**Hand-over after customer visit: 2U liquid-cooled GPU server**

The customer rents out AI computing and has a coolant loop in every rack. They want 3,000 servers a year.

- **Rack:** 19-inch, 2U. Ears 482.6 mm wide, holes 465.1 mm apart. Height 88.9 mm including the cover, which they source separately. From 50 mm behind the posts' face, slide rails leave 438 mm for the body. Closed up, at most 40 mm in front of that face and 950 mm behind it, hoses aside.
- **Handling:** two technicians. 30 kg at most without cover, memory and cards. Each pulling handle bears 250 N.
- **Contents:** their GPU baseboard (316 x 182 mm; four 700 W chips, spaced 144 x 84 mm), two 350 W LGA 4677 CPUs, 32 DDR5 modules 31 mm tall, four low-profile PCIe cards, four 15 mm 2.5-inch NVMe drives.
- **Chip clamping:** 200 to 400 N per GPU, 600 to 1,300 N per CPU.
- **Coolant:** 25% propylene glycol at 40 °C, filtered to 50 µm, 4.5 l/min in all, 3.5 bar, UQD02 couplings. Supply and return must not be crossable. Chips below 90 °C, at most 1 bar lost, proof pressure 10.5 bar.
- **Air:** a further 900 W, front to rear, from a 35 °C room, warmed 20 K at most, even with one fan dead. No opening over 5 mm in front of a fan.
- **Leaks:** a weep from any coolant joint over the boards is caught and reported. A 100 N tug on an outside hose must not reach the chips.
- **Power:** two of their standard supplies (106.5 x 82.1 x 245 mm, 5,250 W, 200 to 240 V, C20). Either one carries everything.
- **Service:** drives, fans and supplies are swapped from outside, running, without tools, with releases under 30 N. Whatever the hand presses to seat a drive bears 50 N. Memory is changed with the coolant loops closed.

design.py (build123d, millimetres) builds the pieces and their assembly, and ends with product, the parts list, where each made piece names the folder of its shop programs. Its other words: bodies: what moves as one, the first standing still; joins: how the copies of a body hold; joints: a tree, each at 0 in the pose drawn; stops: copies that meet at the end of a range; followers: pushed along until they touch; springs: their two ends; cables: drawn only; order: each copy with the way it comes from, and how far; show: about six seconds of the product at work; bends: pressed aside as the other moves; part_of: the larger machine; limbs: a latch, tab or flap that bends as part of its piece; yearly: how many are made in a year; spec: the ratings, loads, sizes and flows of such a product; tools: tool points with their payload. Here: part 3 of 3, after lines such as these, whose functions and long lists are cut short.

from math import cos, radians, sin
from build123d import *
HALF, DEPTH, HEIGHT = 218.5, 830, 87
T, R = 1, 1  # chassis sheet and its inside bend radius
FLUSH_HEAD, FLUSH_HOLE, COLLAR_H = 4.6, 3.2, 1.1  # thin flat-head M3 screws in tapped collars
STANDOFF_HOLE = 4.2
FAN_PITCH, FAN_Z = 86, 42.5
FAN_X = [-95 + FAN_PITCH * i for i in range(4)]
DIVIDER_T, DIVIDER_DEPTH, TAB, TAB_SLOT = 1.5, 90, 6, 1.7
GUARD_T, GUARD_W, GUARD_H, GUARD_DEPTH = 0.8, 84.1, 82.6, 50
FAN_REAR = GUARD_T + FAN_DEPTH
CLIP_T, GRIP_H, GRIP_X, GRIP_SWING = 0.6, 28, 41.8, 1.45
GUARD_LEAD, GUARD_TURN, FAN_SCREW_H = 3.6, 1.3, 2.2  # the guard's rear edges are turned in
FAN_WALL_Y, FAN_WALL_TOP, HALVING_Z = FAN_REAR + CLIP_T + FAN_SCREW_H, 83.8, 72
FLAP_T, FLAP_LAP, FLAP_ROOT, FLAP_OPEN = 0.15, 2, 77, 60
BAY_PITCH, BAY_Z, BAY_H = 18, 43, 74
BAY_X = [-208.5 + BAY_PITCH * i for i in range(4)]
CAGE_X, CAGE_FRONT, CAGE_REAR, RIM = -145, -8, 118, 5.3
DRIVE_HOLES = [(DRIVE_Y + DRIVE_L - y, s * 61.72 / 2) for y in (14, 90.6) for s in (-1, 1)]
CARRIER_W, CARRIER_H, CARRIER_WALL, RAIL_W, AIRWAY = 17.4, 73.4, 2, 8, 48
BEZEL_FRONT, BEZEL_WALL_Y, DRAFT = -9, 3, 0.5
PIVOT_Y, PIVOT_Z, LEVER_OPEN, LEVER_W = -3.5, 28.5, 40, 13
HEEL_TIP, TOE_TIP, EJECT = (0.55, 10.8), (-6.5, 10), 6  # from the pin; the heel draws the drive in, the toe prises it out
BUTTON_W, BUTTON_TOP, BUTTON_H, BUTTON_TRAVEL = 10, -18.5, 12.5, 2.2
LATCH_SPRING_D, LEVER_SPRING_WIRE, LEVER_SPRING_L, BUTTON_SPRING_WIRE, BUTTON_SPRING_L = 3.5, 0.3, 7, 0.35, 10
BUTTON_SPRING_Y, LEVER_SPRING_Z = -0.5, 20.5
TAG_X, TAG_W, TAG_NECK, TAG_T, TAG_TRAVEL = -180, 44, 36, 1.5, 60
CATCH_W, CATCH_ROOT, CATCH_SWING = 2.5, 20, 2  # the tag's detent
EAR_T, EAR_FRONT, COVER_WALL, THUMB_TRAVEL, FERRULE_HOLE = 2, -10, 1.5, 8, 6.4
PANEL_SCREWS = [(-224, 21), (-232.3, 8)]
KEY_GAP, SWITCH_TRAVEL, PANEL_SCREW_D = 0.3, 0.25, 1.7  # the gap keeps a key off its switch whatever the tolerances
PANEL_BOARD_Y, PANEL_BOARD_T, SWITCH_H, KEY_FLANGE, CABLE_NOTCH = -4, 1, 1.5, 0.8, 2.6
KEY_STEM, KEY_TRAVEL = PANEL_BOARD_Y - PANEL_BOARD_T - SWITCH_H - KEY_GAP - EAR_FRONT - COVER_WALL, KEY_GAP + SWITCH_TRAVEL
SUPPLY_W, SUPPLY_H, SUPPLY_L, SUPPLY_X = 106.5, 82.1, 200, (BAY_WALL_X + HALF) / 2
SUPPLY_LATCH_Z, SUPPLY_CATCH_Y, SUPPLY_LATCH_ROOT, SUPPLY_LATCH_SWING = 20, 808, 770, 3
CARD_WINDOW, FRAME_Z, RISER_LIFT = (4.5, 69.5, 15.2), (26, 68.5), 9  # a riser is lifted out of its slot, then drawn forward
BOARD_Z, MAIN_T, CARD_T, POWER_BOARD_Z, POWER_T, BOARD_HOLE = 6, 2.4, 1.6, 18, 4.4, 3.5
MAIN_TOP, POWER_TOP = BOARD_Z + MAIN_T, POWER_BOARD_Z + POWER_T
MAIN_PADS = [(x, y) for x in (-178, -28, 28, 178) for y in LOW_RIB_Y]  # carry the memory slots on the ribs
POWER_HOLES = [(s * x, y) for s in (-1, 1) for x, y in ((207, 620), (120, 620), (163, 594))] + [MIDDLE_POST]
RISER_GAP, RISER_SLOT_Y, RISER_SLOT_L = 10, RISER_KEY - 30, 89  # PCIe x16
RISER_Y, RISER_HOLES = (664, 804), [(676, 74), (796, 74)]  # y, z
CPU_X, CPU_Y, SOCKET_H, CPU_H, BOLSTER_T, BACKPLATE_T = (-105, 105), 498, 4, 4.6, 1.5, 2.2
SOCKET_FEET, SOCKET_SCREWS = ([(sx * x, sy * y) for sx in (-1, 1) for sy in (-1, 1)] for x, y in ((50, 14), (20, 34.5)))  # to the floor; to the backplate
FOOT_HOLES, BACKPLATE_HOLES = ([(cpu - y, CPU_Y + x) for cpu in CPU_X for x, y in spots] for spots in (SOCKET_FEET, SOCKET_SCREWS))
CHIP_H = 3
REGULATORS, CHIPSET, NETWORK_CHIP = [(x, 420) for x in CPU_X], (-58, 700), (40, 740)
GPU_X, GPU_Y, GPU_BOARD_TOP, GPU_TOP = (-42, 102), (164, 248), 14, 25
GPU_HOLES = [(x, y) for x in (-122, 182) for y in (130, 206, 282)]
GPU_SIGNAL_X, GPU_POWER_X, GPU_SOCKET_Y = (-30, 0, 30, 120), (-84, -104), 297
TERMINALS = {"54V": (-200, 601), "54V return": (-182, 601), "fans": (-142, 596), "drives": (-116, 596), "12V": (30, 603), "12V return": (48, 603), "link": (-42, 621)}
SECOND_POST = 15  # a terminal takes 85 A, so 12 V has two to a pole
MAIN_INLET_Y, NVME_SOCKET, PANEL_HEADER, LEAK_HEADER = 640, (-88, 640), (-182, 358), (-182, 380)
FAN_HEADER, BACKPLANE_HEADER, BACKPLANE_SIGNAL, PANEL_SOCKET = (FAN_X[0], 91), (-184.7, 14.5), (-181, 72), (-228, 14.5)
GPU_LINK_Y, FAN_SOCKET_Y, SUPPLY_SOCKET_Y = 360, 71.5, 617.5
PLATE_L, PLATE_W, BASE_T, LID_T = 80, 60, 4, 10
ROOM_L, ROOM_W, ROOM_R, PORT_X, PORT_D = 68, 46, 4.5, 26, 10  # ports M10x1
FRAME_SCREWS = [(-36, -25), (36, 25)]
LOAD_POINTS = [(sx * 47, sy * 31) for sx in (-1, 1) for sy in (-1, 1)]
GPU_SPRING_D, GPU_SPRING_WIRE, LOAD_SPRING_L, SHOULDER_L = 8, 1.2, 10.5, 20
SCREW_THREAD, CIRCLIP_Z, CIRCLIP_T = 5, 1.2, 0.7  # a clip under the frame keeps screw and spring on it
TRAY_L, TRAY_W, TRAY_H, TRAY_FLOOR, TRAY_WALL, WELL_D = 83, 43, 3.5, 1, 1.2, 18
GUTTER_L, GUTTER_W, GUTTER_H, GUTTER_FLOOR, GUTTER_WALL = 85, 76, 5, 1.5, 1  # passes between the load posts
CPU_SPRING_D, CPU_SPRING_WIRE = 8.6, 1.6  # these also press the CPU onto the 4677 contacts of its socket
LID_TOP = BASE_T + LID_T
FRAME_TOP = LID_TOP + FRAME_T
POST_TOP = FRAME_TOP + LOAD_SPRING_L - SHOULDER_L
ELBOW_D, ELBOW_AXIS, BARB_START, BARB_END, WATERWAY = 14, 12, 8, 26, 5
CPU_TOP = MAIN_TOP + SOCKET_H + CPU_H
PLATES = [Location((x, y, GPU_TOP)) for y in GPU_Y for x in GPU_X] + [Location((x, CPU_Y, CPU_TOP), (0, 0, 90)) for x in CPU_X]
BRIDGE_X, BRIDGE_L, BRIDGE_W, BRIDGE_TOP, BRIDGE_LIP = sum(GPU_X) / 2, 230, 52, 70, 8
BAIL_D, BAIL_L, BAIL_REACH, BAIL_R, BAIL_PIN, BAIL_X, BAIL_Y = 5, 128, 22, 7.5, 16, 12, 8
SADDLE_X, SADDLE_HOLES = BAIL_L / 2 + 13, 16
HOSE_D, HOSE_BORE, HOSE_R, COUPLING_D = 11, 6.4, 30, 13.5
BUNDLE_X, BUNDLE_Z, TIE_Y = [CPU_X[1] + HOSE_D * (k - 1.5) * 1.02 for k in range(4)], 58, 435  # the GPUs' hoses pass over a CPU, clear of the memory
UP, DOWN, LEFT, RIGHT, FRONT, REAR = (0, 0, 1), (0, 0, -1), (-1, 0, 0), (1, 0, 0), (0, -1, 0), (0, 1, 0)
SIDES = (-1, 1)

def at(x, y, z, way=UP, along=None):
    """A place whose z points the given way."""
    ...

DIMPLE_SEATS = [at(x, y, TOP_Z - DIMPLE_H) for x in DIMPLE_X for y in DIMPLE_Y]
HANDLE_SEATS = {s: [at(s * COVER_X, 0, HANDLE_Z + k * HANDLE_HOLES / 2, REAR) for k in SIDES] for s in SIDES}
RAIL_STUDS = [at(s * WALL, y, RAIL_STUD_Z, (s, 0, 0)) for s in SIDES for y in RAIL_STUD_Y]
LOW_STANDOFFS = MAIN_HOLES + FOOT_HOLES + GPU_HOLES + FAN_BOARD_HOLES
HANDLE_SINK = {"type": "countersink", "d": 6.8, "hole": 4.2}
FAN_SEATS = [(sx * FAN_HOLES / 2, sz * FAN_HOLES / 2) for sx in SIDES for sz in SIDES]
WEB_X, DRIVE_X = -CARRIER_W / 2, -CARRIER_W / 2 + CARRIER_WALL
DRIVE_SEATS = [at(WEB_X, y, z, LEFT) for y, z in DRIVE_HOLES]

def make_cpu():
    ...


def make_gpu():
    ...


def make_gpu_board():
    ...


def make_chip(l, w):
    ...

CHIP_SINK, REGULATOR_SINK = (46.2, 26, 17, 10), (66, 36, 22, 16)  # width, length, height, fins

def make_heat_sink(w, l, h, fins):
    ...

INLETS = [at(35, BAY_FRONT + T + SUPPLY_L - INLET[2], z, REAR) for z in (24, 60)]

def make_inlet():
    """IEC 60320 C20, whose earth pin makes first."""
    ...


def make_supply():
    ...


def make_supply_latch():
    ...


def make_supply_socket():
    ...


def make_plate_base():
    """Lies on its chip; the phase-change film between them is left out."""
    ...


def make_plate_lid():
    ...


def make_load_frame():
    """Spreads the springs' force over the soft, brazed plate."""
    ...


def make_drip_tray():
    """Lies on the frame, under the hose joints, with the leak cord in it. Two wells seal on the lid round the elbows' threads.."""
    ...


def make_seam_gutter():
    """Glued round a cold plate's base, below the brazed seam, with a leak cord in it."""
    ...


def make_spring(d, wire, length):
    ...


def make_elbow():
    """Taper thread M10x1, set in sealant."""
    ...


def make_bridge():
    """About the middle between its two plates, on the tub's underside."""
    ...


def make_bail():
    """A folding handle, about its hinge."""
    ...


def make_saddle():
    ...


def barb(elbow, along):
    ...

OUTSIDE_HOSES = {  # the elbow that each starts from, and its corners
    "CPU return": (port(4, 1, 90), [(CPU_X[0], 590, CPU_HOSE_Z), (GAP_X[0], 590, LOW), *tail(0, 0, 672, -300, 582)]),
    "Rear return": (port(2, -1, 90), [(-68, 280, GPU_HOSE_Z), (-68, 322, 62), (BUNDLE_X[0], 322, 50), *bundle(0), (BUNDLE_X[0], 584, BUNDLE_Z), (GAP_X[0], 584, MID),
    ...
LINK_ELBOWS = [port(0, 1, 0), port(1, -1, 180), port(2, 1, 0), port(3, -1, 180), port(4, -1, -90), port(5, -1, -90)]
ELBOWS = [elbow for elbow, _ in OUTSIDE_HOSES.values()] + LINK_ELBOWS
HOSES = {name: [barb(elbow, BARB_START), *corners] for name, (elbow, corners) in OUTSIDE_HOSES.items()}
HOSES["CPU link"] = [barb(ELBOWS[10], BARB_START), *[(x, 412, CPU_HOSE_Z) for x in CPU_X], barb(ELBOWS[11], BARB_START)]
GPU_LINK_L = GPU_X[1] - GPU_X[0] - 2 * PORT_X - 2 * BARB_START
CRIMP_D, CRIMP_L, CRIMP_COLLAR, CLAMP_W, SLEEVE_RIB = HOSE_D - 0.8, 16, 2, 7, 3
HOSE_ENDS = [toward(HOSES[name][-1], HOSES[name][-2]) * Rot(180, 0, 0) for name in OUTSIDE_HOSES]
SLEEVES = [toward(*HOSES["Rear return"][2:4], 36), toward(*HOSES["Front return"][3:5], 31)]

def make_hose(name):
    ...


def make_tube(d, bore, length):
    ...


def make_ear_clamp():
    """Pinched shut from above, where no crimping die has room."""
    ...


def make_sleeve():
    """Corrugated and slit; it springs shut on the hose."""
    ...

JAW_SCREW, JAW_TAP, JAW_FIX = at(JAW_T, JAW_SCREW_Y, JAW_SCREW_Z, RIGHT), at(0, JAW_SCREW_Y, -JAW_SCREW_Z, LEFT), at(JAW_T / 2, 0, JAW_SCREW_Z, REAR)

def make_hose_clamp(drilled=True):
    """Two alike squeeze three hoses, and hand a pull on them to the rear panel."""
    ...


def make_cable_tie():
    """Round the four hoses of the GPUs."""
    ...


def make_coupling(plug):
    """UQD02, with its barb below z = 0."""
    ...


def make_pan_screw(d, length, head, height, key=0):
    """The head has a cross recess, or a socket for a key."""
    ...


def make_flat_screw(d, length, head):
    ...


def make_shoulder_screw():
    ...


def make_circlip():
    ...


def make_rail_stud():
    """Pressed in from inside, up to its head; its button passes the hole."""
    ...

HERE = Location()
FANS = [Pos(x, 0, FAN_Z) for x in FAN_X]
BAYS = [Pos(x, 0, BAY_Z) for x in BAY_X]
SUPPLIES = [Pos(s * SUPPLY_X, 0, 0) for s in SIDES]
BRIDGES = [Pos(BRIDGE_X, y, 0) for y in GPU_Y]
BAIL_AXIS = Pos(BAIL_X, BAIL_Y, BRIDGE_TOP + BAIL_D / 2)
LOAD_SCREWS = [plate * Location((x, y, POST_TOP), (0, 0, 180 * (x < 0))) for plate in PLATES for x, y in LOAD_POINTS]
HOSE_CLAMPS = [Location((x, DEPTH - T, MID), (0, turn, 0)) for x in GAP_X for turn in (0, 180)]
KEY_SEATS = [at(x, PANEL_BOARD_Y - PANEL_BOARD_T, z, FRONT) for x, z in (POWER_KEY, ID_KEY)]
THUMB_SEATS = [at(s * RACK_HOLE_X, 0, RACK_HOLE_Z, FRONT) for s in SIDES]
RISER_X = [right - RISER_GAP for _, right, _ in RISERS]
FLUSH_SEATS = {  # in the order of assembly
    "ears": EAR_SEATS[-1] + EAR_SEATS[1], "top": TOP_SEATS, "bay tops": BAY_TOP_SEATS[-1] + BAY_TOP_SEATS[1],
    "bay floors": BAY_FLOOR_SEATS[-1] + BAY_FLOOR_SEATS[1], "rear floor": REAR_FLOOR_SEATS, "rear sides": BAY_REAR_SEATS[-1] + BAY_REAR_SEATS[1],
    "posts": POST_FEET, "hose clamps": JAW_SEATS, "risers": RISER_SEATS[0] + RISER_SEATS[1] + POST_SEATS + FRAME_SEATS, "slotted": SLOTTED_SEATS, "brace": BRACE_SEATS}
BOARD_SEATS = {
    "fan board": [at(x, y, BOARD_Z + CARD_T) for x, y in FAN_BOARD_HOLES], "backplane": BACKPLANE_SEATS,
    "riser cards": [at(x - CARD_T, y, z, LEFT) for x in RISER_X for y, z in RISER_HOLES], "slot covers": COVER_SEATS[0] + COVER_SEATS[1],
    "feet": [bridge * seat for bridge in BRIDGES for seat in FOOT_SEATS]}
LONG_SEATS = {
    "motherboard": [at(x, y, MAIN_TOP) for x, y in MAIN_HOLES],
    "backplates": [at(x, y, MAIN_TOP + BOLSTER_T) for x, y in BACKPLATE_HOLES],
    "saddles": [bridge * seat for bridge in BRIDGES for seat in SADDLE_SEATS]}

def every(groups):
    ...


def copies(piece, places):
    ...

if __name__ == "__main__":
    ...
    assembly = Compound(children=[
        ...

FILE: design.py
        *copies(make_cpu(), PLATES[4:]),  # CPU

        *copies(make_chip(46, 24), [Pos(x, y, MAIN_TOP) for x, y in REGULATORS]),  # Regulator
        Pos(*CHIPSET, MAIN_TOP) * make_chip(23, 23),  # Chipset-1

        Pos(*NETWORK_CHIP, MAIN_TOP) * make_chip(21, 21),  # Network chip-1
        *copies(make_heat_sink(*REGULATOR_SINK), [Pos(x, y, MAIN_TOP + CHIP_H) for x, y in REGULATORS]),  # Regulator sink
        *copies(make_heat_sink(*CHIP_SINK), [Pos(x, y, MAIN_TOP + CHIP_H) for x, y in (CHIPSET, NETWORK_CHIP)]),  # Heat sink
        HERE * make_gpu_board(),  # GPU baseboard-1
        *copies(make_gpu(), PLATES[:4]),  # GPU
        *copies(make_plate_base(), PLATES),  # Cold plate base
        *copies(make_plate_lid(), [plate * Pos(0, 0, BASE_T) for plate in PLATES]),  # Cold plate lid
        *copies(make_load_frame(), [plate * Pos(0, 0, LID_TOP) for plate in PLATES]),  # Load frame
        *copies(make_spring(GPU_SPRING_D, GPU_SPRING_WIRE, LOAD_SPRING_L), [plate * Pos(x, y, FRAME_TOP) for plate in PLATES[:4] for x, y in LOAD_POINTS]),  # GPU spring
        *copies(make_spring(CPU_SPRING_D, CPU_SPRING_WIRE, LOAD_SPRING_L), [plate * Pos(x, y, FRAME_TOP) for plate in PLATES[4:] for x, y in LOAD_POINTS]),  # CPU spring
        *copies(make_shoulder_screw(), LOAD_SCREWS),  # Shoulder screw
        *copies(make_circlip(), [seat * Pos(0, 0, CIRCLIP_Z) for seat in LOAD_SCREWS]),  # Circlip
        *copies(make_drip_tray(), [plate * Pos(0, 0, FRAME_TOP) for plate in PLATES]),  # Drip tray
        *copies(make_seam_gutter(), PLATES),  # Seam gutter
        *copies(make_elbow(), ELBOWS),  # Elbow

        *copies(make_bridge(), BRIDGES),  # Bridge
        *copies(make_bail(), [bridge * BAIL_AXIS for bridge in BRIDGES]),  # Bail
        *copies(make_saddle(), [bridge * Location((BAIL_X + s * SADDLE_X, BAIL_Y, BRIDGE_TOP), (0, 0, 90 - 90 * s)) for bridge in BRIDGES for s in SIDES]),  # Saddle
        HERE * make_hose("CPU return"),  # CPU return hose-1
        HERE * make_hose("Rear return"),  # Rear return hose-1
        HERE * make_hose("Front return"),  # Front return hose-1
        HERE * make_hose("CPU supply"),  # CPU supply hose-1
        HERE * make_hose("Rear supply"),  # Rear supply hose-1
        HERE * make_hose("Front supply"),  # Front supply hose-1
        HERE * make_hose("CPU link"),  # CPU link hose-1
        *copies(make_tube(HOSE_D, HOSE_BORE, GPU_LINK_L), [at(*barb(elbow, BARB_START), RIGHT) for elbow in LINK_ELBOWS[0:4:2]]),  # GPU link hose
        *copies(make_ear_clamp(), [elbow * at(BARB_START + 3, 0, ELBOW_AXIS, RIGHT) for elbow in ELBOWS]),  # Ear clamp
        *copies(make_tube(12, CRIMP_D, CRIMP_L), [end * Pos(0, 0, CRIMP_COLLAR - CRIMP_L) for end in HOSE_ENDS]),  # Ferrule
        *copies(make_sleeve(), SLEEVES),  # Hose sleeve
        Pos(CPU_X[1], TIE_Y, BUNDLE_Z) * make_cable_tie(),  # Cable tie-1
        *copies(make_hose_clamp(), HOSE_CLAMPS),  # Hose clamp
        *copies(make_coupling(True), HOSE_ENDS[:3]),  # Coupling plug
        *copies(make_coupling(False), HOSE_ENDS[3:]),  # Coupling socket
        *copies(make_supply(), SUPPLIES),  # Power supply
        *copies(make_inlet(), [supply * inlet for supply in SUPPLIES for inlet in INLETS]),  # Supply inlet
        *copies(make_supply_latch(), SUPPLIES),  # Supply latch
        *copies(make_supply_socket(), SUPPLIES),  # Supply socket
        *copies(make_tube(STANDOFF_HOLE, 3, BOARD_Z), [Pos(x, y, 0) for x, y in LOW_STANDOFFS]),  # Standoff
        *copies(make_tube(STANDOFF_HOLE, 3, POWER_BOARD_Z), [Pos(x, y, 0) for x, y in POWER_HOLES]),  # Tall standoff
        *copies(make_tube(STANDOFF_HOLE, 3, RISER_GAP), [at(x + RISER_GAP, y, z, LEFT) for x in RISER_X for y, z in RISER_HOLES]),  # Riser standoff
        *copies(make_rail_stud(), RAIL_STUDS),  # Rail stud
        *copies(make_flat_screw(3, 3, FLUSH_HEAD), every(FLUSH_SEATS)),  # Flush screw
        *copies(make_pan_screw(3, 3, 5.6, 2.4), DIMPLE_SEATS),  # Cage screw
        *copies(make_pan_screw(3, 5, 5.6, 2.4), every(BOARD_SEATS)),  # Short screw
        *copies(make_pan_screw(3, 6, 5.6, 2.4), every(LONG_SEATS)),  # Long screw
        *copies(make_pan_screw(3, 8, 5.6, 2.4), [plate * Pos(x, y, FRAME_TOP) for plate in PLATES for x, y in FRAME_SCREWS]),  # Frame screw
        *copies(make_pan_screw(3, 8, 5.6, 2.4), [at(x, y, MAIN_TOP + BOLSTER_T) for x, y in FOOT_HOLES]),  # Socket screw
        *copies(make_pan_screw(3, 8, 5.6, 2.4), [at(x, y, POWER_TOP) for x, y in POWER_HOLES]),  # Power board screw
        *copies(make_pan_screw(3, 10, 5.6, 2.4), [jaw * JAW_SCREW for jaw in HOSE_CLAMPS]),  # Clamp screw
        *copies(make_pan_screw(3, 12, 5.6, 2.4), [at(x, y, GPU_BOARD_TOP) for x, y in GPU_HOLES]),  # Baseboard screw
        *copies(make_pan_screw(4, 6, 7.6, FAN_SCREW_H, key=2.5), [fan * at(x, y, z, way) for fan in FANS for y, way in ((0, FRONT), (FAN_REAR + CLIP_T, REAR)) for x, z in FAN_SEATS]),  # Fan screw
        *copies(make_flat_screw(3, 5, FLUSH_HEAD), [bay * seat for bay in BAYS for seat in DRIVE_SEATS]),  # Drive screw
        *copies(make_flat_screw(4, 16, HANDLE_SINK["d"]), HANDLE_SEATS[-1] + HANDLE_SEATS[1]),  # Handle screw
        *copies(make_pan_screw(PANEL_SCREW_D, 4.5, 3.2, 1.4), [at(x, PANEL_BOARD_Y, z, REAR) for x, z in PANEL_SCREWS]),  # Panel screw
    ])


# ---------------------------------------------------------------- the product
def made(folder, material, finish, **more):
    return {"folder": folder, "material": material, "finish": finish, **more}


def bought(name, material, finish, grams, **more):
    return {"bought": name, "material": material, "finish": finish, "grams": grams, **more}


def thread(male, d, pitch, start, end):
    return {"male": male, "d": d, "pitch": pitch, "from": list(start), "to": list(end)}


def screw(name, d, pitch, start, length, grams, finish="zinc steel"):
    return bought(name, "steel", finish, grams, threads=[thread(True, d, pitch, (0, 0, -start), (0, 0, -length))])


def names(piece, count, first=1):
    return [f"{piece}-{i}" for i in range(first, first + count)]


def group(piece, groups, key):
    """The copies of a screw that sit in one group of seats."""
    before = list(groups)[:list(groups).index(key)]
    return names(piece, len(groups[key]), 1 + sum(len(groups[k]) for k in before))


def put(copies, way=UP, travel=100):
    return {"put": [copies] if isinstance(copies, str) else copies, "from": list(way), "travel": travel}


def drive_in(piece, groups, key):
    """Steps that screw in a group, each screw along its own axis."""
    ways = {}
    for name, seat in zip(group(piece, groups, key), groups[key]):
        ways.setdefault(tuple(round(c) for c in seat.z_axis.direction), []).append(name)
    return [put(some, way, 20) for way, some in ways.items()]


def cable(d, finish, *points):
    ends = [points[0], *points, points[-1]]
    return {"d": d, "finish": finish, "through": [["frame", list(p), list((Vector(b) - Vector(a)).normalized())] for a, p, b in zip(ends, points, ends[2:])]}


STEEL, PLASTIC, BOARD = "galvanised steel DX51D", "PC-ABS V0", "FR4"
POST_THREADS = [thread(False, 4, 0.7, (x, y, POST_TOP), (x, y, POST_TOP - 8)) for x, y in LOAD_POINTS]
FAN_NAME = "fan 80 x 56 12 V 40 W 130 CFM 900 Pa, PWM, with M4 inserts and blind-mate plug"
SUPPLY_NAME = "power supply 5250 W, 96% efficient, 200-240 V in, 54 V and 12 V out, with fuses and its own fan"
GPU_NAME = "baseboard with four GPU modules, each chip 700 W, 54 V"
THUMB_NAME = "captive panel screw M5, with a knurled press-in ferrule"
HOSE_NAMES = [f"{name} hose" for name in HOSES]

PIECES = {
    **{name: made(name.lower().replace(" ", "_"), STEEL, "zinc steel") for name in (
        "Tub", "Front top", "Divider", "Fan wall", "Drive cage", "Slotted brace", "Rear brace", "Left supply bay", "Right supply bay", "Left riser cage",
        "Right riser cage", "Rear panel", "Slot cover", "Left ear", "Right ear", "Fan guard", "Bridge")},
    "Baffle": made("baffle", "PC V0", "white plastic"),
    "Flap": made("flap", "PC V0", "black plastic", flexible=True),
    "Service tag": made("service_tag", "PC V0", "black plastic"),
    "Control panel": made("control_panel", PLASTIC, "#d4d4d6 plastic"),
    "Ear cover": made("ear_cover", PLASTIC, "#d4d4d6 plastic"),
    "Handle": made("handle", "zinc", "chrome"),
    "Power key": made("power_key", PLASTIC, "#d9505a plastic"),
    "Identify key": made("identify_key", PLASTIC, "#3a3f9a plastic"),
    "Fan clip": made("fan_clip", "stainless steel 304", "nickel", flexible=True),
    "Carrier": made("carrier", PLASTIC, "black plastic"),
    "Lever": made("lever", PLASTIC, "black plastic"),
    "Button": made("button", PLASTIC, "#f5a21b plastic"),
    "Shield": made("shield", "stainless spring steel 301", "stainless steel", flexible=True),
    "Lever spring": made("lever_spring", "stainless steel 304", "stainless steel"),
    "Button spring": made("button_spring", "stainless steel 304", "stainless steel"),
    **{name: made(name.lower().replace(" ", "_"), BOARD, "#17492c plastic") for name in (
        "Motherboard", "Power board", "Fan board", "Backplane", "Panel board", "Riser card")},
    "Heat sink": made("heat_sink", "aluminium 6063-T6", "aluminium"),
    "Regulator sink": made("regulator_sink", "aluminium 6063-T6", "aluminium"),
    "Drip tray": made("drip_tray", "silicone", "black rubber"),
    "Seam gutter": made("seam_gutter", "silicone", "black rubber"),
    "Hose clamp": made("hose_clamp", "zinc", "zinc steel"),
    "Cold plate base": made("cold_plate_base", "copper", "copper"),
    "Cold plate lid": made("cold_plate_lid", "copper", "copper"),
    "Load frame": made("load_frame", "stainless steel 304", "stainless steel"),
    "GPU spring": made("gpu_spring", "spring steel", "steel"),
    "CPU spring": made("cpu_spring", "spring steel", "steel"),
    "Bail": made("bail", "stainless steel 304", "stainless steel"),
    "Saddle": made("saddle", "PA6-GF30 V0", "dark grey plastic"),
    "Handle spacer": bought("round spacer 6 x 4.3 x 8, plain", "steel", "zinc steel", 0.9),
    "Screw ferrule": bought(THUMB_NAME, "steel", "nickel", 3),
    "Thumb screw": bought(THUMB_NAME, "steel", "brass", 7, hosted=True),
    **{name: bought("tact switch 5.2 x 5.2 x 1.5, 12 V 50 mA", "PA6", "steel", grams) for name, grams in (("Switch", 0.06), ("Switch stem", 0.004))},
    "Fan": bought(FAN_NAME, "PBT-GF30 V0", "black plastic", 230, threads=[
        thread(False, 4, 0.7, (x, y, z), (x, y + 6, z)) for x, z in FAN_SEATS for y in (GUARD_T, FAN_REAR - 6)]),
    "Fan rotor": bought(FAN_NAME, "PBT-GF30 V0", "black plastic", 70),
    "Fan socket": bought("blind-mate fan socket, 6 pins, 5 A", "PA6 V0", "black plastic", 3),
    "Pin": bought("knurled pin 2 x 17", "steel", "steel", 0.4),
    "Drive": bought("drive 2.5 in x 15, NVMe, 12 V 20 W", "aluminium", "aluminium", 150, threads=[
        thread(False, 3, 0.5, (DRIVE_X, y, z), (DRIVE_X + 4, y, z)) for y, z in DRIVE_HOLES]),
    "Drive socket": bought("drive connector SFF-8639, upright", "PA6 V0", "black plastic", 4),
    "Riser slot": bought("PCIe x16 edge connector", "PA6 V0", "black plastic", 9),
    "Card slot": bought("PCIe x16 edge connector", "PA6 V0", "black plastic", 9),
    "Blue memory slot": bought("DDR5 DIMM socket, 288 contacts", "PA6 V0", "#2438c8 plastic", 8),
    "Black memory slot": bought("DDR5 DIMM socket, 288 contacts", "PA6 V0", "black plastic", 8),
    "Memory latch": bought("DDR5 DIMM socket, 288 contacts", "PA6 V0", "#e6e4c8 plastic", 0.5),
    "CPU socket": bought("CPU socket LGA 4677 with bolster plate", "stainless steel", "stainless steel", 260, threads=POST_THREADS),
    "Backplate": bought("backplate for LGA 4677, insulated", "steel", "nickel", 135, threads=[
        thread(False, 3, 0.5, (x, y, 0), (x, y, -BACKPLATE_T)) for x, y in SOCKET_SCREWS]),
    "Board pad": {"bought": "FOOT 10x2.5"},
    "CPU": bought("CPU chip 350 W, LGA 4677", "copper", "nickel", 120),
    "Regulator": bought("regulator module 12 V to 1.8 V 200 A, 18 W loss", "ferrite", "dark grey plastic", 25),
    "Chipset": bought("chipset chip 11 W", "epoxy", "black plastic", 4),
    "Network chip": bought("network chip, 2 x 10 Gb, 10 W", "epoxy", "black plastic", 4),
    "GPU baseboard": bought(GPU_NAME, "FR4", "#1c2420 plastic", 1900),
    "GPU": bought(GPU_NAME, "FR4", "#2a2a2c plastic", 420, threads=POST_THREADS),
    "Shoulder screw": screw("captive shoulder screw 5 x 20, M4, 12.9, grooved", 4, 0.7, 0, SCREW_THREAD, 5, "blackened steel"),
    "Circlip": {"bought": "DIN6799 4"},
    "Elbow": bought("elbow hose barb fitting M10x1 taper, hose 6.4 mm, stainless", "stainless steel 316", "stainless steel", 20,
                    threads=[thread(True, PORT_D, 1, (0, 0, 0), (0, 0, -5.5))]),
    **{name: bought("EPDM hose 6.4 x 11, braided, 10 bar, bursts at 40", "rubber EPDM", "black rubber", grams, tube=HOSE_D) for name, grams in zip(
        HOSE_NAMES + ["GPU link hose"], (90, 130, 140, 90, 120, 125, 25, 6))},
    "Ear clamp": bought("stepless one-ear hose clamp 11.3, band 7 x 0.6", "stainless steel 304", "stainless steel", 1.5),
    "Ferrule": bought("crimp ferrule 12 x 16, for hose 11", "stainless steel 304", "stainless steel", 3),
    "Hose sleeve": bought("corrugated slit sleeve 11 x 75", "PA6 V0", "black plastic", 2, flexible=True),
    "Cable tie": bought("cable tie 4.8 x 160", "PA6", "white plastic", 1, flexible=True),
    "Brace tie": bought("cable tie 4.8 x 160", "PA6", "black plastic", 0.2, flexible=True),
    "Coupling plug": bought("quick disconnect UQD02 plug, Cv 0.25, with hose barb", "stainless steel 316", "stainless steel", 22),
    "Coupling socket": bought("quick disconnect UQD02 socket, Cv 0.25, with hose barb", "stainless steel 316", "stainless steel", 36),
    "Power supply": bought(SUPPLY_NAME, "galvanised steel", "zinc steel", 2900),
    "Supply inlet": bought(SUPPLY_NAME, "PA6 V0", "black plastic", 12),
    "Supply latch": bought(SUPPLY_NAME, "PC V0", "red plastic", 2, flexible=True),
    "Supply socket": bought("power edge connector, 54 V 100 A and 12 V 125 A", "PA6 V0", "black plastic", 30),
    "Finger strip": bought("EMI finger strip 90 x 16 x 3.2, tinned, self-adhesive", "phosphor bronze", "nickel", 1.5, flexible=True),
    "Earth stud": {"bought": "STUD M4x10"},
    "Toothed washer": bought("toothed lock washer M4, DIN 6798 A", "steel", "zinc steel", 0.15),
    "Earth nut": {"bought": "ISO4032 M4"},
    "Riser post": bought("hexagon standoff M3 x 85, tapped at both ends", "steel", "zinc steel", 17, threads=[
        thread(False, 3, 0.5, (0, 0, z), (0, 0, z + 6)) for z in (0, HEIGHT - 2 * T - 6)]),
    "Standoff": {"bought": "STANDOFF M3x6"},
    "Tall standoff": {"bought": "STANDOFF M3x18"},
    "Riser standoff": {"bought": "STANDOFF M3x10"},
    "Rail stud": bought("self-clinching keyhole stud for a 7 mm hole, knurled under its head", "steel", "zinc steel", 1),
    # The machine screws below have a locking patch
    "Flush screw": screw("thin flat-head screw M3x3", 3, 0.5, 0.8, 3, 0.2),
    "Cage screw": {"bought": "ISO7045 M3x3"},
    "Short screw": {"bought": "ISO7045 M3x5"},
    "Long screw": {"bought": "ISO7045 M3x6"},
    "Frame screw": {"bought": "ISO7045 M3x8"},
    "Socket screw": {"bought": "ISO7045 M3x8"},
    "Power board screw": {"bought": "ISO7045 M3x8"},
    "Clamp screw": {"bought": "ISO7045 M3x10"},
    "Baseboard screw": {"bought": "ISO7045 M3x12"},
    "Fan screw": {"bought": "ISO7380 M4x6", "finish": "zinc steel"},
    "Drive screw": screw("thin flat-head screw M3x5", 3, 0.5, 0.8, 5, 0.3),
    "Handle screw": screw("thin flat-head screw M4x16", 4, 0.7, 1.4, 16, 1.5),
    "Panel screw": {"bought": "TAPPING 1.7x4.5"},
}

FOUR, TWO, SIX = range(1, 5), (1, 2), range(1, 7)
HOSE_OF_ELBOW = [f"{name}-1" for name in HOSE_NAMES[:6]] + ["GPU link hose-1"] * 2 + ["GPU link hose-2"] * 2 + ["CPU link hose-1"] * 2

ELBOWS_OF_PLATE = {i: [k for k, elbow in enumerate(ELBOWS, 1) if (elbow.position - PLATES[i - 1].position).length < PLATE_L / 2] for i in SIX}
COUPLINGS = names("Coupling plug", 3) + names("Coupling socket", 3)
MEMORY_SLOTS = [f"{colour} memory slot-{i}" for i in range(1, 17) for colour in ("Black", "Blue")]
CHIPS = [*names("Regulator", 2), "Chipset-1", "Network chip-1"]
ON_MOTHERBOARD = MEMORY_SLOTS + names("CPU socket", 2) + names("Riser slot", 2) + CHIPS
STANDOFFS = names("Standoff", len(LOW_STANDOFFS)) + names("Tall standoff", len(POWER_HOLES))
SINKS = names("Regulator sink", 2) + names("Heat sink", 2)
LOAD_SPRINGS = names("GPU spring", 16) + names("CPU spring", 8)
SUPPLY_BAYS = ["Left supply bay-1", "Right supply bay-1"]
RISER_CAGES = ["Left riser cage-1", "Right riser cage-1"]

JOINS = [
    *[[name, "Tub-1", "press"] for name in STANDOFFS + names("Rail stud", 6)],
    *[[f"Riser standoff-{i}", RISER_CAGES[(i - 1) // 2], "press"] for i in FOUR],
    ["Screw ferrule-1", "Left ear-1", "press"], ["Screw ferrule-2", "Right ear-1", "press"],
    ["Earth stud-1", "Rear panel-1", "press"],
    *[[name, "Tub-1", "weld"] for name in names("Divider", 5) + ["Fan wall-1"]],  # their tabs, by laser from below
    ["Baffle-1", "Rear brace-1", "glue"], *[[name, "Fan wall-1", "glue"] for name in names("Flap", 4)],  # adhesive tape
    *[[f"Finger strip-{i}", SUPPLY_BAYS[i - 1], "glue"] for i in TWO], *[[name, "Motherboard-1", "glue"] for name in names("Board pad", len(MAIN_PADS))],
    *[[f"Pin-{i}", f"Carrier-{(i + 2) // 3}", "press"] for i in range(1, 13)],
    *[[name, "Motherboard-1", "solder"] for name in ON_MOTHERBOARD],
    *[[f"Card slot-{i}", f"Riser card-{(i + 1) // 2}", "solder"] for i in FOUR],
    *[[f"{socket}-{i}", board, "solder"] for socket, board, count in (
        ("Fan socket", "Fan board-1", FOUR), ("Drive socket", "Backplane-1", FOUR), ("Supply socket", "Power board-1", TWO), ("Switch", "Panel board-1", TWO)) for i in count],
    *[[sink, chip, "glue"] for sink, chip in zip(SINKS, CHIPS)],  # thermal adhesive
    *[[f"Cold plate lid-{i}", f"Cold plate base-{i}", "braze"] for i in SIX],
    *[[f"Drip tray-{i}", f"Load frame-{i}", "press"] for i in SIX],
    *[[f"Seam gutter-{i}", f"Cold plate base-{i}", "glue"] for i in SIX],  # neutral-curing silicone, which spares the copper
    *[[f"Hose clamp-{i // 3 * 2 + k}", hose, "clamp"] for i, hose in enumerate(HOSE_OF_ELBOW[:6]) for k in TWO],
    *[["Cable tie-1", f"{row} {way} hose-1", "tie"] for row in ("Front", "Rear") for way in ("supply", "return")], ["Brace tie-1", "Rear brace-1", "tie"],
    *[[hose, f"Elbow-{i}", "crimp"] for i, hose in enumerate(HOSE_OF_ELBOW, 1)],
    *[[hose, coupling, "crimp"] for hose, coupling in zip(HOSE_OF_ELBOW, COUPLINGS)],
    *[[f"Ear clamp-{i}", hose, "crimp"] for i, hose in enumerate(HOSE_OF_ELBOW, 1)],
    *[[f"Ferrule-{i}", part, "crimp"] for i, parts in enumerate(zip(HOSE_OF_ELBOW, COUPLINGS), 1) for part in parts],
    ["Hose sleeve-1", "Rear return hose-1", "clamp"], ["Hose sleeve-2", "Front return hose-1", "clamp"],
]

BODIES = {"frame": ["Tub-1"], "tag": ["Service tag-1"]}
CATCHES = {"left catch": -1, "right catch": 1}

JOINTS = [{"name": "tag", "type": "slide", "on": "frame", "moves": "tag", "at": [TAG_X, 0, T], "axis": FRONT, "range": [0, TAG_TRAVEL], "after": dict.fromkeys(CATCHES, CATCH_SWING)}]
LIMBS = [{"name": name, "of": "Service tag-1", "box": [[min(s * 14, s * 20), CAGE_FRONT + 1, -1], [max(s * 14, s * 20), CATCH_ROOT, 3]],
          "at": [TAG_X + s * (TAG_NECK - CATCH_W) / 2, CATCH_ROOT, T], "axis": [0, 0, -s], "range": [0, CATCH_SWING]} for name, s in CATCHES.items()]
STOPS, SPRINGS, FOLLOWERS = [{"joint": "tag", "at": end, "between": ["Service tag-1", "Drive cage-1"]} for end in (0, TAG_TRAVEL)], [], []
BENDS = [[f"Finger strip-{i}", f"Power supply-{i}"] for i in TWO] + [[f"Shield-{i}", "Drive cage-1"] for i in FOUR]
for i, x in enumerate(FAN_X, 1):
    BODIES[f"fan {i}"] = [f"Fan-{i}", f"Fan guard-{i}", f"Fan clip-{i}", *names("Fan screw", 8, 8 * i - 7)]
    BODIES[f"rotor {i}"] = [f"Fan rotor-{i}"]
    grips = {f"{side} grip {i}": s for side, s in (("left", -1), ("right", 1))}
    LIMBS += [{"name": name, "of": f"Fan clip-{i}", "box": [[min(s * 30, s * 45), -14, -15], [max(s * 30, s * 45), FAN_REAR - 1, 15]],
               "at": [x + s * GRIP_X, FAN_REAR - 1, FAN_Z], "axis": [0, 0, -s], "range": [0, GRIP_SWING]} for name, s in grips.items()]
    LIMBS += [{"name": f"flap {i}", "of": f"Flap-{i}", "box": [[-45, -1, 0], [45, 1, FLAP_ROOT]], "at": [x, FAN_WALL_Y + DIVIDER_T + FLAP_T, FLAP_ROOT],
               "axis": RIGHT, "range": [0, FLAP_OPEN]}]
    JOINTS += [
        {"name": f"fan {i}", "type": "slide", "on": "frame", "moves": f"fan {i}", "at": [x, 0, FAN_Z], "axis": FRONT, "range": [0, 90], "comes_out": True,
         "after": dict.fromkeys(grips, GRIP_SWING)},
        {"name": f"rotor {i}", "type": "hinge", "on": f"fan {i}", "moves": f"rotor {i}", "at": [x, 0, FAN_Z], "axis": REAR}]
    STOPS += [{"joint": f"fan {i}", "at": 0, "between": [f"Fan screw-{8 * i}", "Fan wall-1"]}]
for i, x in enumerate(BAY_X, 1):
    carrier, lever, button = (f"{name} {i}" for name in ("carrier", "lever", "button"))
    BODIES[carrier] = [f"Carrier-{i}", f"Drive-{i}", f"Shield-{i}", *names("Pin", 3, 3 * i - 2), *names("Drive screw", 4, 4 * i - 3), f"Lever spring-{i}", f"Button spring-{i}"]
    BODIES[lever], BODIES[button] = [f"Lever-{i}"], [f"Button-{i}"]
    JOINTS += [
        {"name": carrier, "type": "slide", "on": "frame", "moves": carrier, "at": [x, 0, BAY_Z], "axis": FRONT, "range": [0, 125], "comes_out": True,
         "after": {button: BUTTON_TRAVEL}},
        {"name": lever, "type": "hinge", "on": carrier, "moves": lever, "at": [x, PIVOT_Y, BAY_Z + PIVOT_Z], "axis": LEFT, "range": [0, LEVER_OPEN],
         "after": {button: BUTTON_TRAVEL}, "holds_by": [f"Button-{i}", f"Lever-{i}"]},
        {"name": button, "type": "slide", "on": carrier, "moves": button, "at": [x, 0, BAY_Z + BUTTON_TOP], "axis": DOWN, "range": [0, BUTTON_TRAVEL]}]
    STOPS += [{"joint": carrier, "at": 0, "between": [f"Drive-{i}", f"Drive socket-{i}"]}, {"joint": lever, "at": LEVER_OPEN, "between": [f"Lever-{i}", f"Carrier-{i}"]},
              *[{"joint": button, "at": end, "between": [f"Button-{i}", f"Pin-{3 * i - 1}"]} for end in (0, BUTTON_TRAVEL)]]
    FOLLOWERS += [{"joint": lever, "between": [f"Lever-{i}", "Drive cage-1"], "pushed": True}]  # heel and toe gear the lever to the carrier's first 6 mm
    floor = BAY_Z - CARRIER_H / 2 + CARRIER_WALL
    SPRINGS += [
        {"copy": f"Lever spring-{i}", "from": [carrier, [x, BEZEL_WALL_Y, BAY_Z + LEVER_SPRING_Z]], "to": [lever, [x, BEZEL_WALL_Y - LEVER_SPRING_L, BAY_Z + LEVER_SPRING_Z]]},
        {"copy": f"Button spring-{i}", "from": [carrier, [x, BUTTON_SPRING_Y, floor]], "to": [button, [x, BUTTON_SPRING_Y, floor + BUTTON_SPRING_L]]}]
for i, s in enumerate(SIDES, 1):
    BODIES[f"supply {i}"], BODIES[f"supply latch {i}"], BODIES[f"bail {i}"] = [f"Power supply-{i}", *names("Supply inlet", 2, 2 * i - 1)], [f"Supply latch-{i}"], [f"Bail-{i}"]
    JOINTS += [
        {"name": f"supply {i}", "type": "slide", "on": "frame", "moves": f"supply {i}", "at": [s * SUPPLY_X, DEPTH, T], "axis": REAR, "range": [0, 220], "comes_out": True,
         "after": {f"supply latch {i}": SUPPLY_LATCH_SWING}},
        {"name": f"supply latch {i}", "type": "hinge", "on": f"supply {i}", "moves": f"supply latch {i}", "axis": DOWN, "range": [0, SUPPLY_LATCH_SWING],
         "at": [s * SUPPLY_X - SUPPLY_W / 2 + 0.75, SUPPLY_LATCH_ROOT, SUPPLY_LATCH_Z], "flexes": f"Supply latch-{i}"},
        {"name": f"bail {i}", "type": "hinge", "on": "frame", "moves": f"bail {i}", "at": (BRIDGES[i - 1] * BAIL_AXIS).position, "axis": LEFT, "range": [0, 180], "holds_by": "hand"}]
    STOPS += [{"joint": f"supply {i}", "at": 0, "between": [f"Power supply-{i}", SUPPLY_BAYS[i - 1]]}]
for i, (key, seat) in enumerate(zip(("Power key-1", "Identify key-1"), KEY_SEATS), 1):
    BODIES[f"key {i}"], BODIES[f"switch {i}"], BODIES[f"thumb screw {i}"] = [key], [f"Switch stem-{i}"], [f"Thumb screw-{i}"]
    FOLLOWERS += [{"joint": f"switch {i}", "between": [f"Switch stem-{i}", key], "toward": -1}]
    JOINTS += [
        {"name": f"key {i}", "type": "slide", "on": "frame", "moves": f"key {i}", "at": seat.position, "axis": REAR, "range": [0, KEY_TRAVEL]},
        {"name": f"switch {i}", "type": "slide", "on": "frame", "moves": f"switch {i}", "at": seat.position, "axis": REAR, "range": [0, SWITCH_TRAVEL]},
        {"name": f"thumb screw {i}", "type": "screw", "on": "frame", "moves": f"thumb screw {i}", "at": THUMB_SEATS[i - 1].position, "axis": FRONT,
         "pitch": 0.8, "range": [0, THUMB_TRAVEL / 0.8 * 360], "hosted": True}]
    STOPS += [{"joint": f"key {i}", "at": 0, "between": [key, "Control panel-1"]}, {"joint": f"key {i}", "at": KEY_TRAVEL, "between": [key, f"Switch stem-{i}"]}]
for i, (name, coupling) in enumerate(zip(OUTSIDE_HOSES, COUPLINGS), 1):  # a tail bends all along on its way to the rack's manifold
    bend, end = (Vector(corner[:3]) for corner in HOSES[name][-2:])
    BODIES[f"coupling {i}"] = [coupling, f"Ferrule-{i}"]
    JOINTS += [{"name": f"hose {i}", "type": "hinge", "on": "frame", "moves": f"coupling {i}", "at": bend, "axis": (end - bend).cross(Vector(UP)).normalized(),
                "range": [0, 30], "flexes": f"{name} hose-1", "holds_by": "hand"}]

ORDER = [
    *[{"group": f"plate {i}", "steps": [put(f"Cold plate base-{i}"), put(f"Cold plate lid-{i}"), put(f"Seam gutter-{i}", DOWN, 20)]} for i in SIX],
    put("Tub-1"), put(STANDOFFS, DOWN, 25), put(names("Rail stud", 3), RIGHT, 10), put(names("Rail stud", 3, 4), LEFT, 10),
    put("Fan wall-1"), put(names("Divider", 5)), put(names("Flap", 4), REAR, 40),
    {"group": "panel", "steps": [put("Panel board-1"), put(names("Switch", 2) + names("Switch stem", 2), FRONT, 10)]},
    {"group": "left ear", "steps": [
        put("Control panel-1"), put(["Power key-1", "Identify key-1"], REAR, 15), put("@panel", REAR, 15), put(names("Panel screw", 2), REAR, 10)]},
    *[step for i, s, ear, cover in ((1, -1, "Left ear-1", "@left ear"), (2, 1, "Right ear-1", "Ear cover-1")) for step in (
        put(ear, (s, 0, 0), 30), put([f"Screw ferrule-{i}", f"Thumb screw-{i}"], FRONT, 30), put(cover, FRONT, 25),
        put(names("Handle spacer", 2, 2 * i - 1), FRONT, 20), put(f"Handle-{i}", FRONT, 20), put(names("Handle screw", 2, 2 * i - 1), REAR, 20))],
    *drive_in("Flush screw", FLUSH_SEATS, "ears"),
    {"group": "fan board", "steps": [put("Fan board-1"), put(names("Fan socket", 4))]},
    {"put": ["@fan board"], "path": [[0, 0, 4], [0, 30, 0], [0, 0, 100]]}, *drive_in("Short screw", BOARD_SEATS, "fan board"),
    {"group": "backplane", "steps": [put("Backplane-1"), put(names("Drive socket", 4), FRONT, 20)]},
    {"group": "cage", "steps": [put("Drive cage-1"), put("@backplane", REAR, 20), *drive_in("Short screw", BOARD_SEATS, "backplane"), put("Service tag-1", DOWN, 10)]},
    put("@cage", FRONT, 140),
    put("Front top-1"), *drive_in("Flush screw", FLUSH_SEATS, "top"), put(names("Cage screw", 4)),
    *[{"group": f"bay {i}", "steps": [put(SUPPLY_BAYS[i - 1]), put(f"Finger strip-{i}", DOWN, 10)]} for i in TWO],
    put(["@bay 1", "@bay 2"]), *drive_in("Flush screw", FLUSH_SEATS, "bay tops"), *drive_in("Flush screw", FLUSH_SEATS, "bay floors"),
    {"group": "motherboard", "steps": [
        put("Motherboard-1"), put(ON_MOTHERBOARD + names("Memory latch", 64), UP, 30), put(SINKS, UP, 30),
        put(names("Backplate", 2) + names("Board pad", len(MAIN_PADS)), DOWN, 10), *drive_in("Long screw", LONG_SEATS, "backplates")]},
    put("@motherboard"), *drive_in("Long screw", LONG_SEATS, "motherboard"), put(names("Socket screw", 8)),
    {"group": "power board", "steps": [put("Power board-1"), put(names("Supply socket", 2))]},
    put("@power board"), put(names("Power board screw", len(POWER_HOLES))), put(names("Riser post", 2)), *drive_in("Flush screw", FLUSH_SEATS, "posts"),
    put(["GPU baseboard-1", *names("GPU", 4)]), put(names("Baseboard screw", 6)), put(names("CPU", 2)),
    *[{"group": f"cooler {i}", "steps": [
        put(f"@plate {i}"), put(f"Load frame-{i}"), put(names("Frame screw", 2, 2 * i - 1)), put(f"Drip tray-{i}"), put([f"Elbow-{k}" for k in ELBOWS_OF_PLATE[i]]),
        *[{"put": [f"Ear clamp-{k}"], "path": [ELBOWS[k - 1].x_axis.direction * 16, [0, 0, 30]]} for k in ELBOWS_OF_PLATE[i]],
        put(LOAD_SPRINGS[4 * i - 4:4 * i]), put(names("Shoulder screw", 4, 4 * i - 3)),
        *[put(names("Circlip", 2, k), LOAD_SCREWS[k].x_axis.direction, 12) for k in (4 * i - 3, 4 * i - 1)]]} for i in SIX],
    *[{"group": f"row {i}", "steps": [put(f"@cooler {2 * i - 1}"), put(f"GPU link hose-{i}", RIGHT, 30), put(f"@cooler {2 * i}", RIGHT, 30)]} for i in TWO],
    {"group": "loops", "steps": [  # built on a jig, and proved at 10.5 bar before they go over the boards
        put(["@row 1", "@row 2", "@cooler 5", "@cooler 6"]), *[{"put": [f"{name}-1"], "in_place": "threaded"} for name in HOSE_NAMES],
        {"put": ["Hose sleeve-1"], "along": "Rear return hose-1"}, {"put": ["Hose sleeve-2"], "along": "Front return hose-1"}, {"put": ["Cable tie-1"], "in_place": "tied"},
        *[put(name, end.z_axis.direction, 25) for i, end in enumerate(HOSE_ENDS) for name in (f"Ferrule-{i + 1}", COUPLINGS[i])],
        *[put([f"{piece}-{k}", f"{piece}-{k + 2}"], way, 20) for piece in ("Hose clamp", "Clamp screw") for k, way in ((1, RIGHT), (2, LEFT))]]},
    put("@loops"),
    {"group": "rear panel", "steps": [put("Rear panel-1"), put("Earth stud-1", FRONT, 12), put("Toothed washer-1", REAR, 12), put("Earth nut-1", REAR, 12)]},
    {"put": ["@rear panel"], "path": [[0, 20, 0], [0, 0, 100]]},
    *[step for key in ("rear floor", "rear sides", "hose clamps") for step in drive_in("Flush screw", FLUSH_SEATS, key)],
    put(names("Bridge", 2)), *drive_in("Short screw", BOARD_SEATS, "feet"), put(names("Bail", 2)), put(names("Saddle", 4)), *drive_in("Long screw", LONG_SEATS, "saddles"),
    *[{"group": f"riser card {i}", "steps": [put(f"Riser card-{i}"), put(names("Card slot", 2, 2 * i - 1), LEFT, 20)]} for i in TWO],
    *[{"group": f"riser {i}", "steps": [
        put(RISER_CAGES[i - 1]), put(names("Riser standoff", 2, 2 * i - 1), RIGHT, 12), put(f"@riser card {i}", LEFT, 20), put(names("Slot cover", 2, 2 * i - 1), LEFT, 20),
        put([name for key in ("riser cards", "slot covers") for name in group("Short screw", BOARD_SEATS, key)[2 * i - 2:2 * i]], LEFT, 10)]} for i in TWO],
    {"put": ["@riser 1", "@riser 2"], "path": [[0, 0, RISER_LIFT], [0, -32, 0], [0, 0, 100]]}, *drive_in("Flush screw", FLUSH_SEATS, "risers"),
    put(["Slotted brace-1", "Rear brace-1"]), *drive_in("Flush screw", FLUSH_SEATS, "slotted"), *drive_in("Flush screw", FLUSH_SEATS, "brace"), put("Baffle-1"),
    {"put": ["Brace tie-1"], "in_place": "tied"},
    *[step for i in FOUR for step in (
        {"group": f"fan {i}", "steps": [
            put([f"Fan-{i}", f"Fan rotor-{i}"]), put(f"Fan guard-{i}", RIGHT, 90), put(names("Fan screw", 4, 8 * i - 7), FRONT, 10),
            put(f"Fan clip-{i}", REAR, 80), put(names("Fan screw", 4, 8 * i - 3), REAR, 10)]},
        put(f"@fan {i}", FRONT, 90),
        {"group": f"carrier {i}", "steps": [
            put(f"Carrier-{i}"), put([f"Lever spring-{i}", f"Button spring-{i}"], FRONT, 20),
            put(f"Button-{i}", FRONT, 30), {**put(f"Lever-{i}", FRONT, 30), "aside": {f"Button-{i}": [0, 0, -BUTTON_TRAVEL]}}, put(names("Pin", 3, 3 * i - 2), RIGHT, 20),
            put(f"Shield-{i}", RIGHT, 20), put(f"Drive-{i}", RIGHT, 20), put(names("Drive screw", 4, 4 * i - 3), LEFT, 10)]},
        put(f"@carrier {i}", FRONT, 125))],  # goes in with its lever open, which is then shut
    *[put([*BODIES[f"supply {i}"], f"Supply latch-{i}"], REAR, 220) for i in TWO],
]

GPU_PLUG_Z = GPU_BOARD_TOP + 12
LUG_Z = POWER_TOP + 10.6  # heavy leads end in lugs, bolted to the top of their terminals
# The leak cords lie in all six trays, and climb over their rims
ON_FRAME, IN_TRAY, ON_RIM = FRAME_TOP + 2, FRAME_TOP + TRAY_FLOOR + 1.5, FRAME_TOP + TRAY_H + 2
GPU_CORD = [(x + dx, y - 15, GPU_TOP + z) for y, way in zip(GPU_Y, (1, -1)) for x in GPU_X[::way]
            for dx, z in ((-35, ON_RIM), (-26, IN_TRAY), (26, IN_TRAY), (35, ON_RIM))[::way]]
CPU_CORD = [(x + s * 15, CPU_Y + dy, CPU_TOP + z) for x in CPU_X for s in SIDES
            for dy, z in ((-100, ON_FRAME), (-56, ON_FRAME), (-42, ON_RIM), (-30, IN_TRAY), (34, IN_TRAY))[::-s]]
# Others lie in one side of each gutter, and pass outside the load posts; along the plate, across it, above its chip
GUTTER_MID, IN_GUTTER, OVER_GUTTER = (PLATE_W + GUTTER_W) / 4 - GUTTER_WALL / 2, GUTTER_FLOOR + 2.1, GUTTER_H + 3.5
GUTTER_CORD = [(-38, GUTTER_MID + 5, OVER_GUTTER), (-26, GUTTER_MID, OVER_GUTTER), (-14, GUTTER_MID, IN_GUTTER),
               (14, GUTTER_MID, IN_GUTTER), (26, GUTTER_MID, OVER_GUTTER), (38, GUTTER_MID + 5, OVER_GUTTER)]
GPU_GUTTERS = [[(x + way * dx, y + way * dy, GPU_TOP + z) for x in GPU_X[::way] for dx, dy, z in GUTTER_CORD] for y, way in zip(GPU_Y, (1, -1))]
CPU_GUTTERS = [[(x + s * dy, CPU_Y + dx, CPU_TOP + z) for dx, dy, z in ((-86, *GUTTER_CORD[0][1:]), *GUTTER_CORD[:4])] for x, s in zip(CPU_X, SIDES)]
CABLES = [
    cable(11, "#e0301c rubber", (*TERMINALS["54V"], LUG_Z), (-203, 585, 55), (-204, 545, 66), (-202, 490, 64), (-198, 440, 52), (-170, 350, 38), (-140, 280, 44),
          (-112, 280, 51), (-90, 294, 46), (GPU_POWER_X[0], GPU_SOCKET_Y, GPU_PLUG_Z)),

    cable(11, "black rubber", (*TERMINALS["54V return"], LUG_Z), (-183, 585, 52), (-186, 540, 58), (-184, 450, 48), (-160, 370, 30), (-125, 315, 36),
          (GPU_POWER_X[1], GPU_SOCKET_Y, GPU_PLUG_Z)),
    *[cable(8, finish, (x, y + back, LUG_Z), (x, y + back + 7, top), (x, MAIN_INLET_Y - 4, top - 6), (x, MAIN_INLET_Y, MAIN_TOP + 12))
      for (x, y), finish in ((TERMINALS["12V"], "#e0301c rubber"), (TERMINALS["12V return"], "black rubber")) for back, top in ((0, 50), (SECOND_POST, 40))],
    cable(3, "black rubber", (*TERMINALS["link"], POWER_TOP), *[(TERMINALS["link"][0], y, z) for y, z in ((625, 36), (636, 30), (MAIN_INLET_Y, MAIN_TOP))]),
    cable(12, "black rubber", (*TERMINALS["fans"], POWER_TOP), (-144, 580, 55), (-165, 500, 62), (-195, 400, 68), (-200, 343, 72), (-205, 295, 68), (-175, 285, 66),
          (-150, 230, 52), (-134, 150, 36), (-112, 122, 30), (FAN_HEADER[0], 104, 28), (*FAN_HEADER, BOARD_Z + CARD_T)),
    cable(10, "black rubber", (*TERMINALS["drives"], POWER_TOP), (-126, 575, 48), (-135, 480, 58), (-112, 395, 64), (-118, 343, 72), (-128, 300, 66),
          (-162, 238, 60), (-185, 170, 30), (BACKPLANE_HEADER[0], CAGE_REAR + CARD_T, BACKPLANE_HEADER[1])),
    *[cable(4.5, finish, (NVME_SOCKET[0] + dx, NVME_SOCKET[1], MAIN_TOP), (-94 + dx, 620, 55), (-102 + dx, 540, 70), (-100 + dx, 455, 72), (-124 + dx, 410, 72),
            (-160 + dx, 343, 74), (-172 + dx, 285, 76), (-196 + dx, 245, 66), (-190 + dx, 170, 68), (BACKPLANE_SIGNAL[0] + dx, CAGE_REAR + CARD_T, BACKPLANE_SIGNAL[1]))
      for dx, finish in ((-9, "#b9c4cc plastic"), (-4.5, "#8fc0e0 plastic"), (0, "#dfe8ee plastic"), (4.5, "#8fc0e0 plastic"), (9, "#b9c4cc plastic"))],
    *[cable(8, "black rubber", (x, GPU_LINK_Y, MAIN_TOP), (x, 352, 30), (x, 310, 38), (x, GPU_SOCKET_Y, GPU_PLUG_Z)) for x in GPU_SIGNAL_X],
    cable(3.5, "#d8d020 plastic", (*LEAK_HEADER, MAIN_TOP), (-205, 368, 60), (-207, 343, 78.5), (-213, 300, 81), (-211, 227, 80), (-176, 210, 72), (-156, 192, 64),
          (-150, 170, 45), (-126, 165, GPU_BOARD_TOP + 1.8)),  # lead of the GPUs' leak cord
    cable(3, "black plastic", (-126, 165, GPU_BOARD_TOP + 1.8), (-108, 130, 36), (-82, 126, 46), *GPU_CORD, (-72, 216, GPU_TOP + ON_FRAME)),
    cable(3, "black plastic", (*LEAK_HEADER, MAIN_TOP), (-150, 380, 30), *CPU_CORD, (140, 392, 30), *CPU_GUTTERS[1]),
    cable(3, "black plastic", (*LEAK_HEADER, MAIN_TOP), (-160, 396, 24), *CPU_GUTTERS[0]),
    cable(3, "black plastic", (-126, 165, GPU_BOARD_TOP + 1.8), (-118, 192, 28), (-104, GPU_GUTTERS[0][0][1], GPU_TOP + OVER_GUTTER), *GPU_GUTTERS[0][:-1],
          (GPU_X[1] + 32, sum(GPU_Y) / 2, GPU_TOP + OVER_GUTTER), *GPU_GUTTERS[1][1:-2]),
    *[cable(1.2, "black rubber", (PANEL_SOCKET[0] + dx, PANEL_BOARD_Y, PANEL_SOCKET[1]), (-225 + dx, -3.1, z + 2), (-217, -3.4, z), (-215.3, 10, z), (-215.3, 125, z),
            (-212, 330, z + 2), (-190 + dx, 345, 18), (PANEL_HEADER[0] + dx, PANEL_HEADER[1], MAIN_TOP)) for dx, z in ((-2, 2.7), (2, 3.9))],
]

product = {
    "name": "2U liquid-cooled GPU server",
    "yearly": 3000,
    "pieces": PIECES, "bodies": BODIES, "joins": JOINS, "joints": JOINTS, "stops": STOPS, "limbs": LIMBS, "springs": SPRINGS, "followers": FOLLOWERS, "bends": BENDS,
    "cables": CABLES, "order": ORDER,
    "part_of": "19-inch rack",
    "show": [
        {"move": {"key 1": KEY_TRAVEL}, "seconds": 0.2},
        {"light": True, "move": {"key 1": 0, **{f"rotor {i}": 720 for i in FOUR}, **{f"flap {i}": FLAP_OPEN for i in FOUR}}, "seconds": 1.2, "steady": True},
        {"move": {"button 2": BUTTON_TRAVEL, "left grip 3": GRIP_SWING, "right grip 3": GRIP_SWING, **dict.fromkeys(CATCHES, CATCH_SWING)}, "seconds": 0.3},
        {"move": {"carrier 2": EJECT, "bail 1": 90, "bail 2": 90}, "seconds": 1.2, "steady": True},
        {"move": {"carrier 2": 100, "fan 3": 60, "flap 3": 0, "tag": 40}, "seconds": 1},
        {"move": {"carrier 2": EJECT, "fan 3": 0, "tag": 0}, "seconds": 1},
        {"move": {"carrier 2": 0, "flap 3": FLAP_OPEN, "bail 1": 0, "bail 2": 0}, "seconds": 1.2, "steady": True},
        {"move": {"button 2": 0, "left grip 3": 0, "right grip 3": 0, **dict.fromkeys(CATCHES, 0)}, "seconds": 0.3}],
    "spec": {
        "volts": 230, "watts": 4400, "grams": 27000,
        "loads": [{"on": "Handle-1", "newtons": 250, "way": FRONT}, {"joint": "lever 1", "newtons": 50}],
        "mates": [["Left ear-1", "rack 19 2U"], ["Drive-1", "drive 2.5"], ["Fan-1", "fan 80"], ["Coupling plug-1", "UQD02 plug"], ["Supply inlet-1", "C20"],
                  ["Slot cover-1", "PCIe bracket"]],
        "swap": {"pull": FRONT, "grip": "Handle-1", "release": "thumb screw 1", "tools": False, "undo": names("Thumb screw", 2)},
        "air": {"in": FRONT, "watts": 900, "rise": 15},
        "loop": {"of": "PG25", "lpm": 4.5, "bar": 3.5},
        "flows": [{"of": "PG25", "bar": 3.5, "lpm": 1.5, "bore": 4, "in": (HOSE_ENDS[i + 3] * Pos(0, 0, 15)).position, "out": (HOSE_ENDS[i] * Pos(0, 0, 38)).position} for i in range(3)],
    },
}
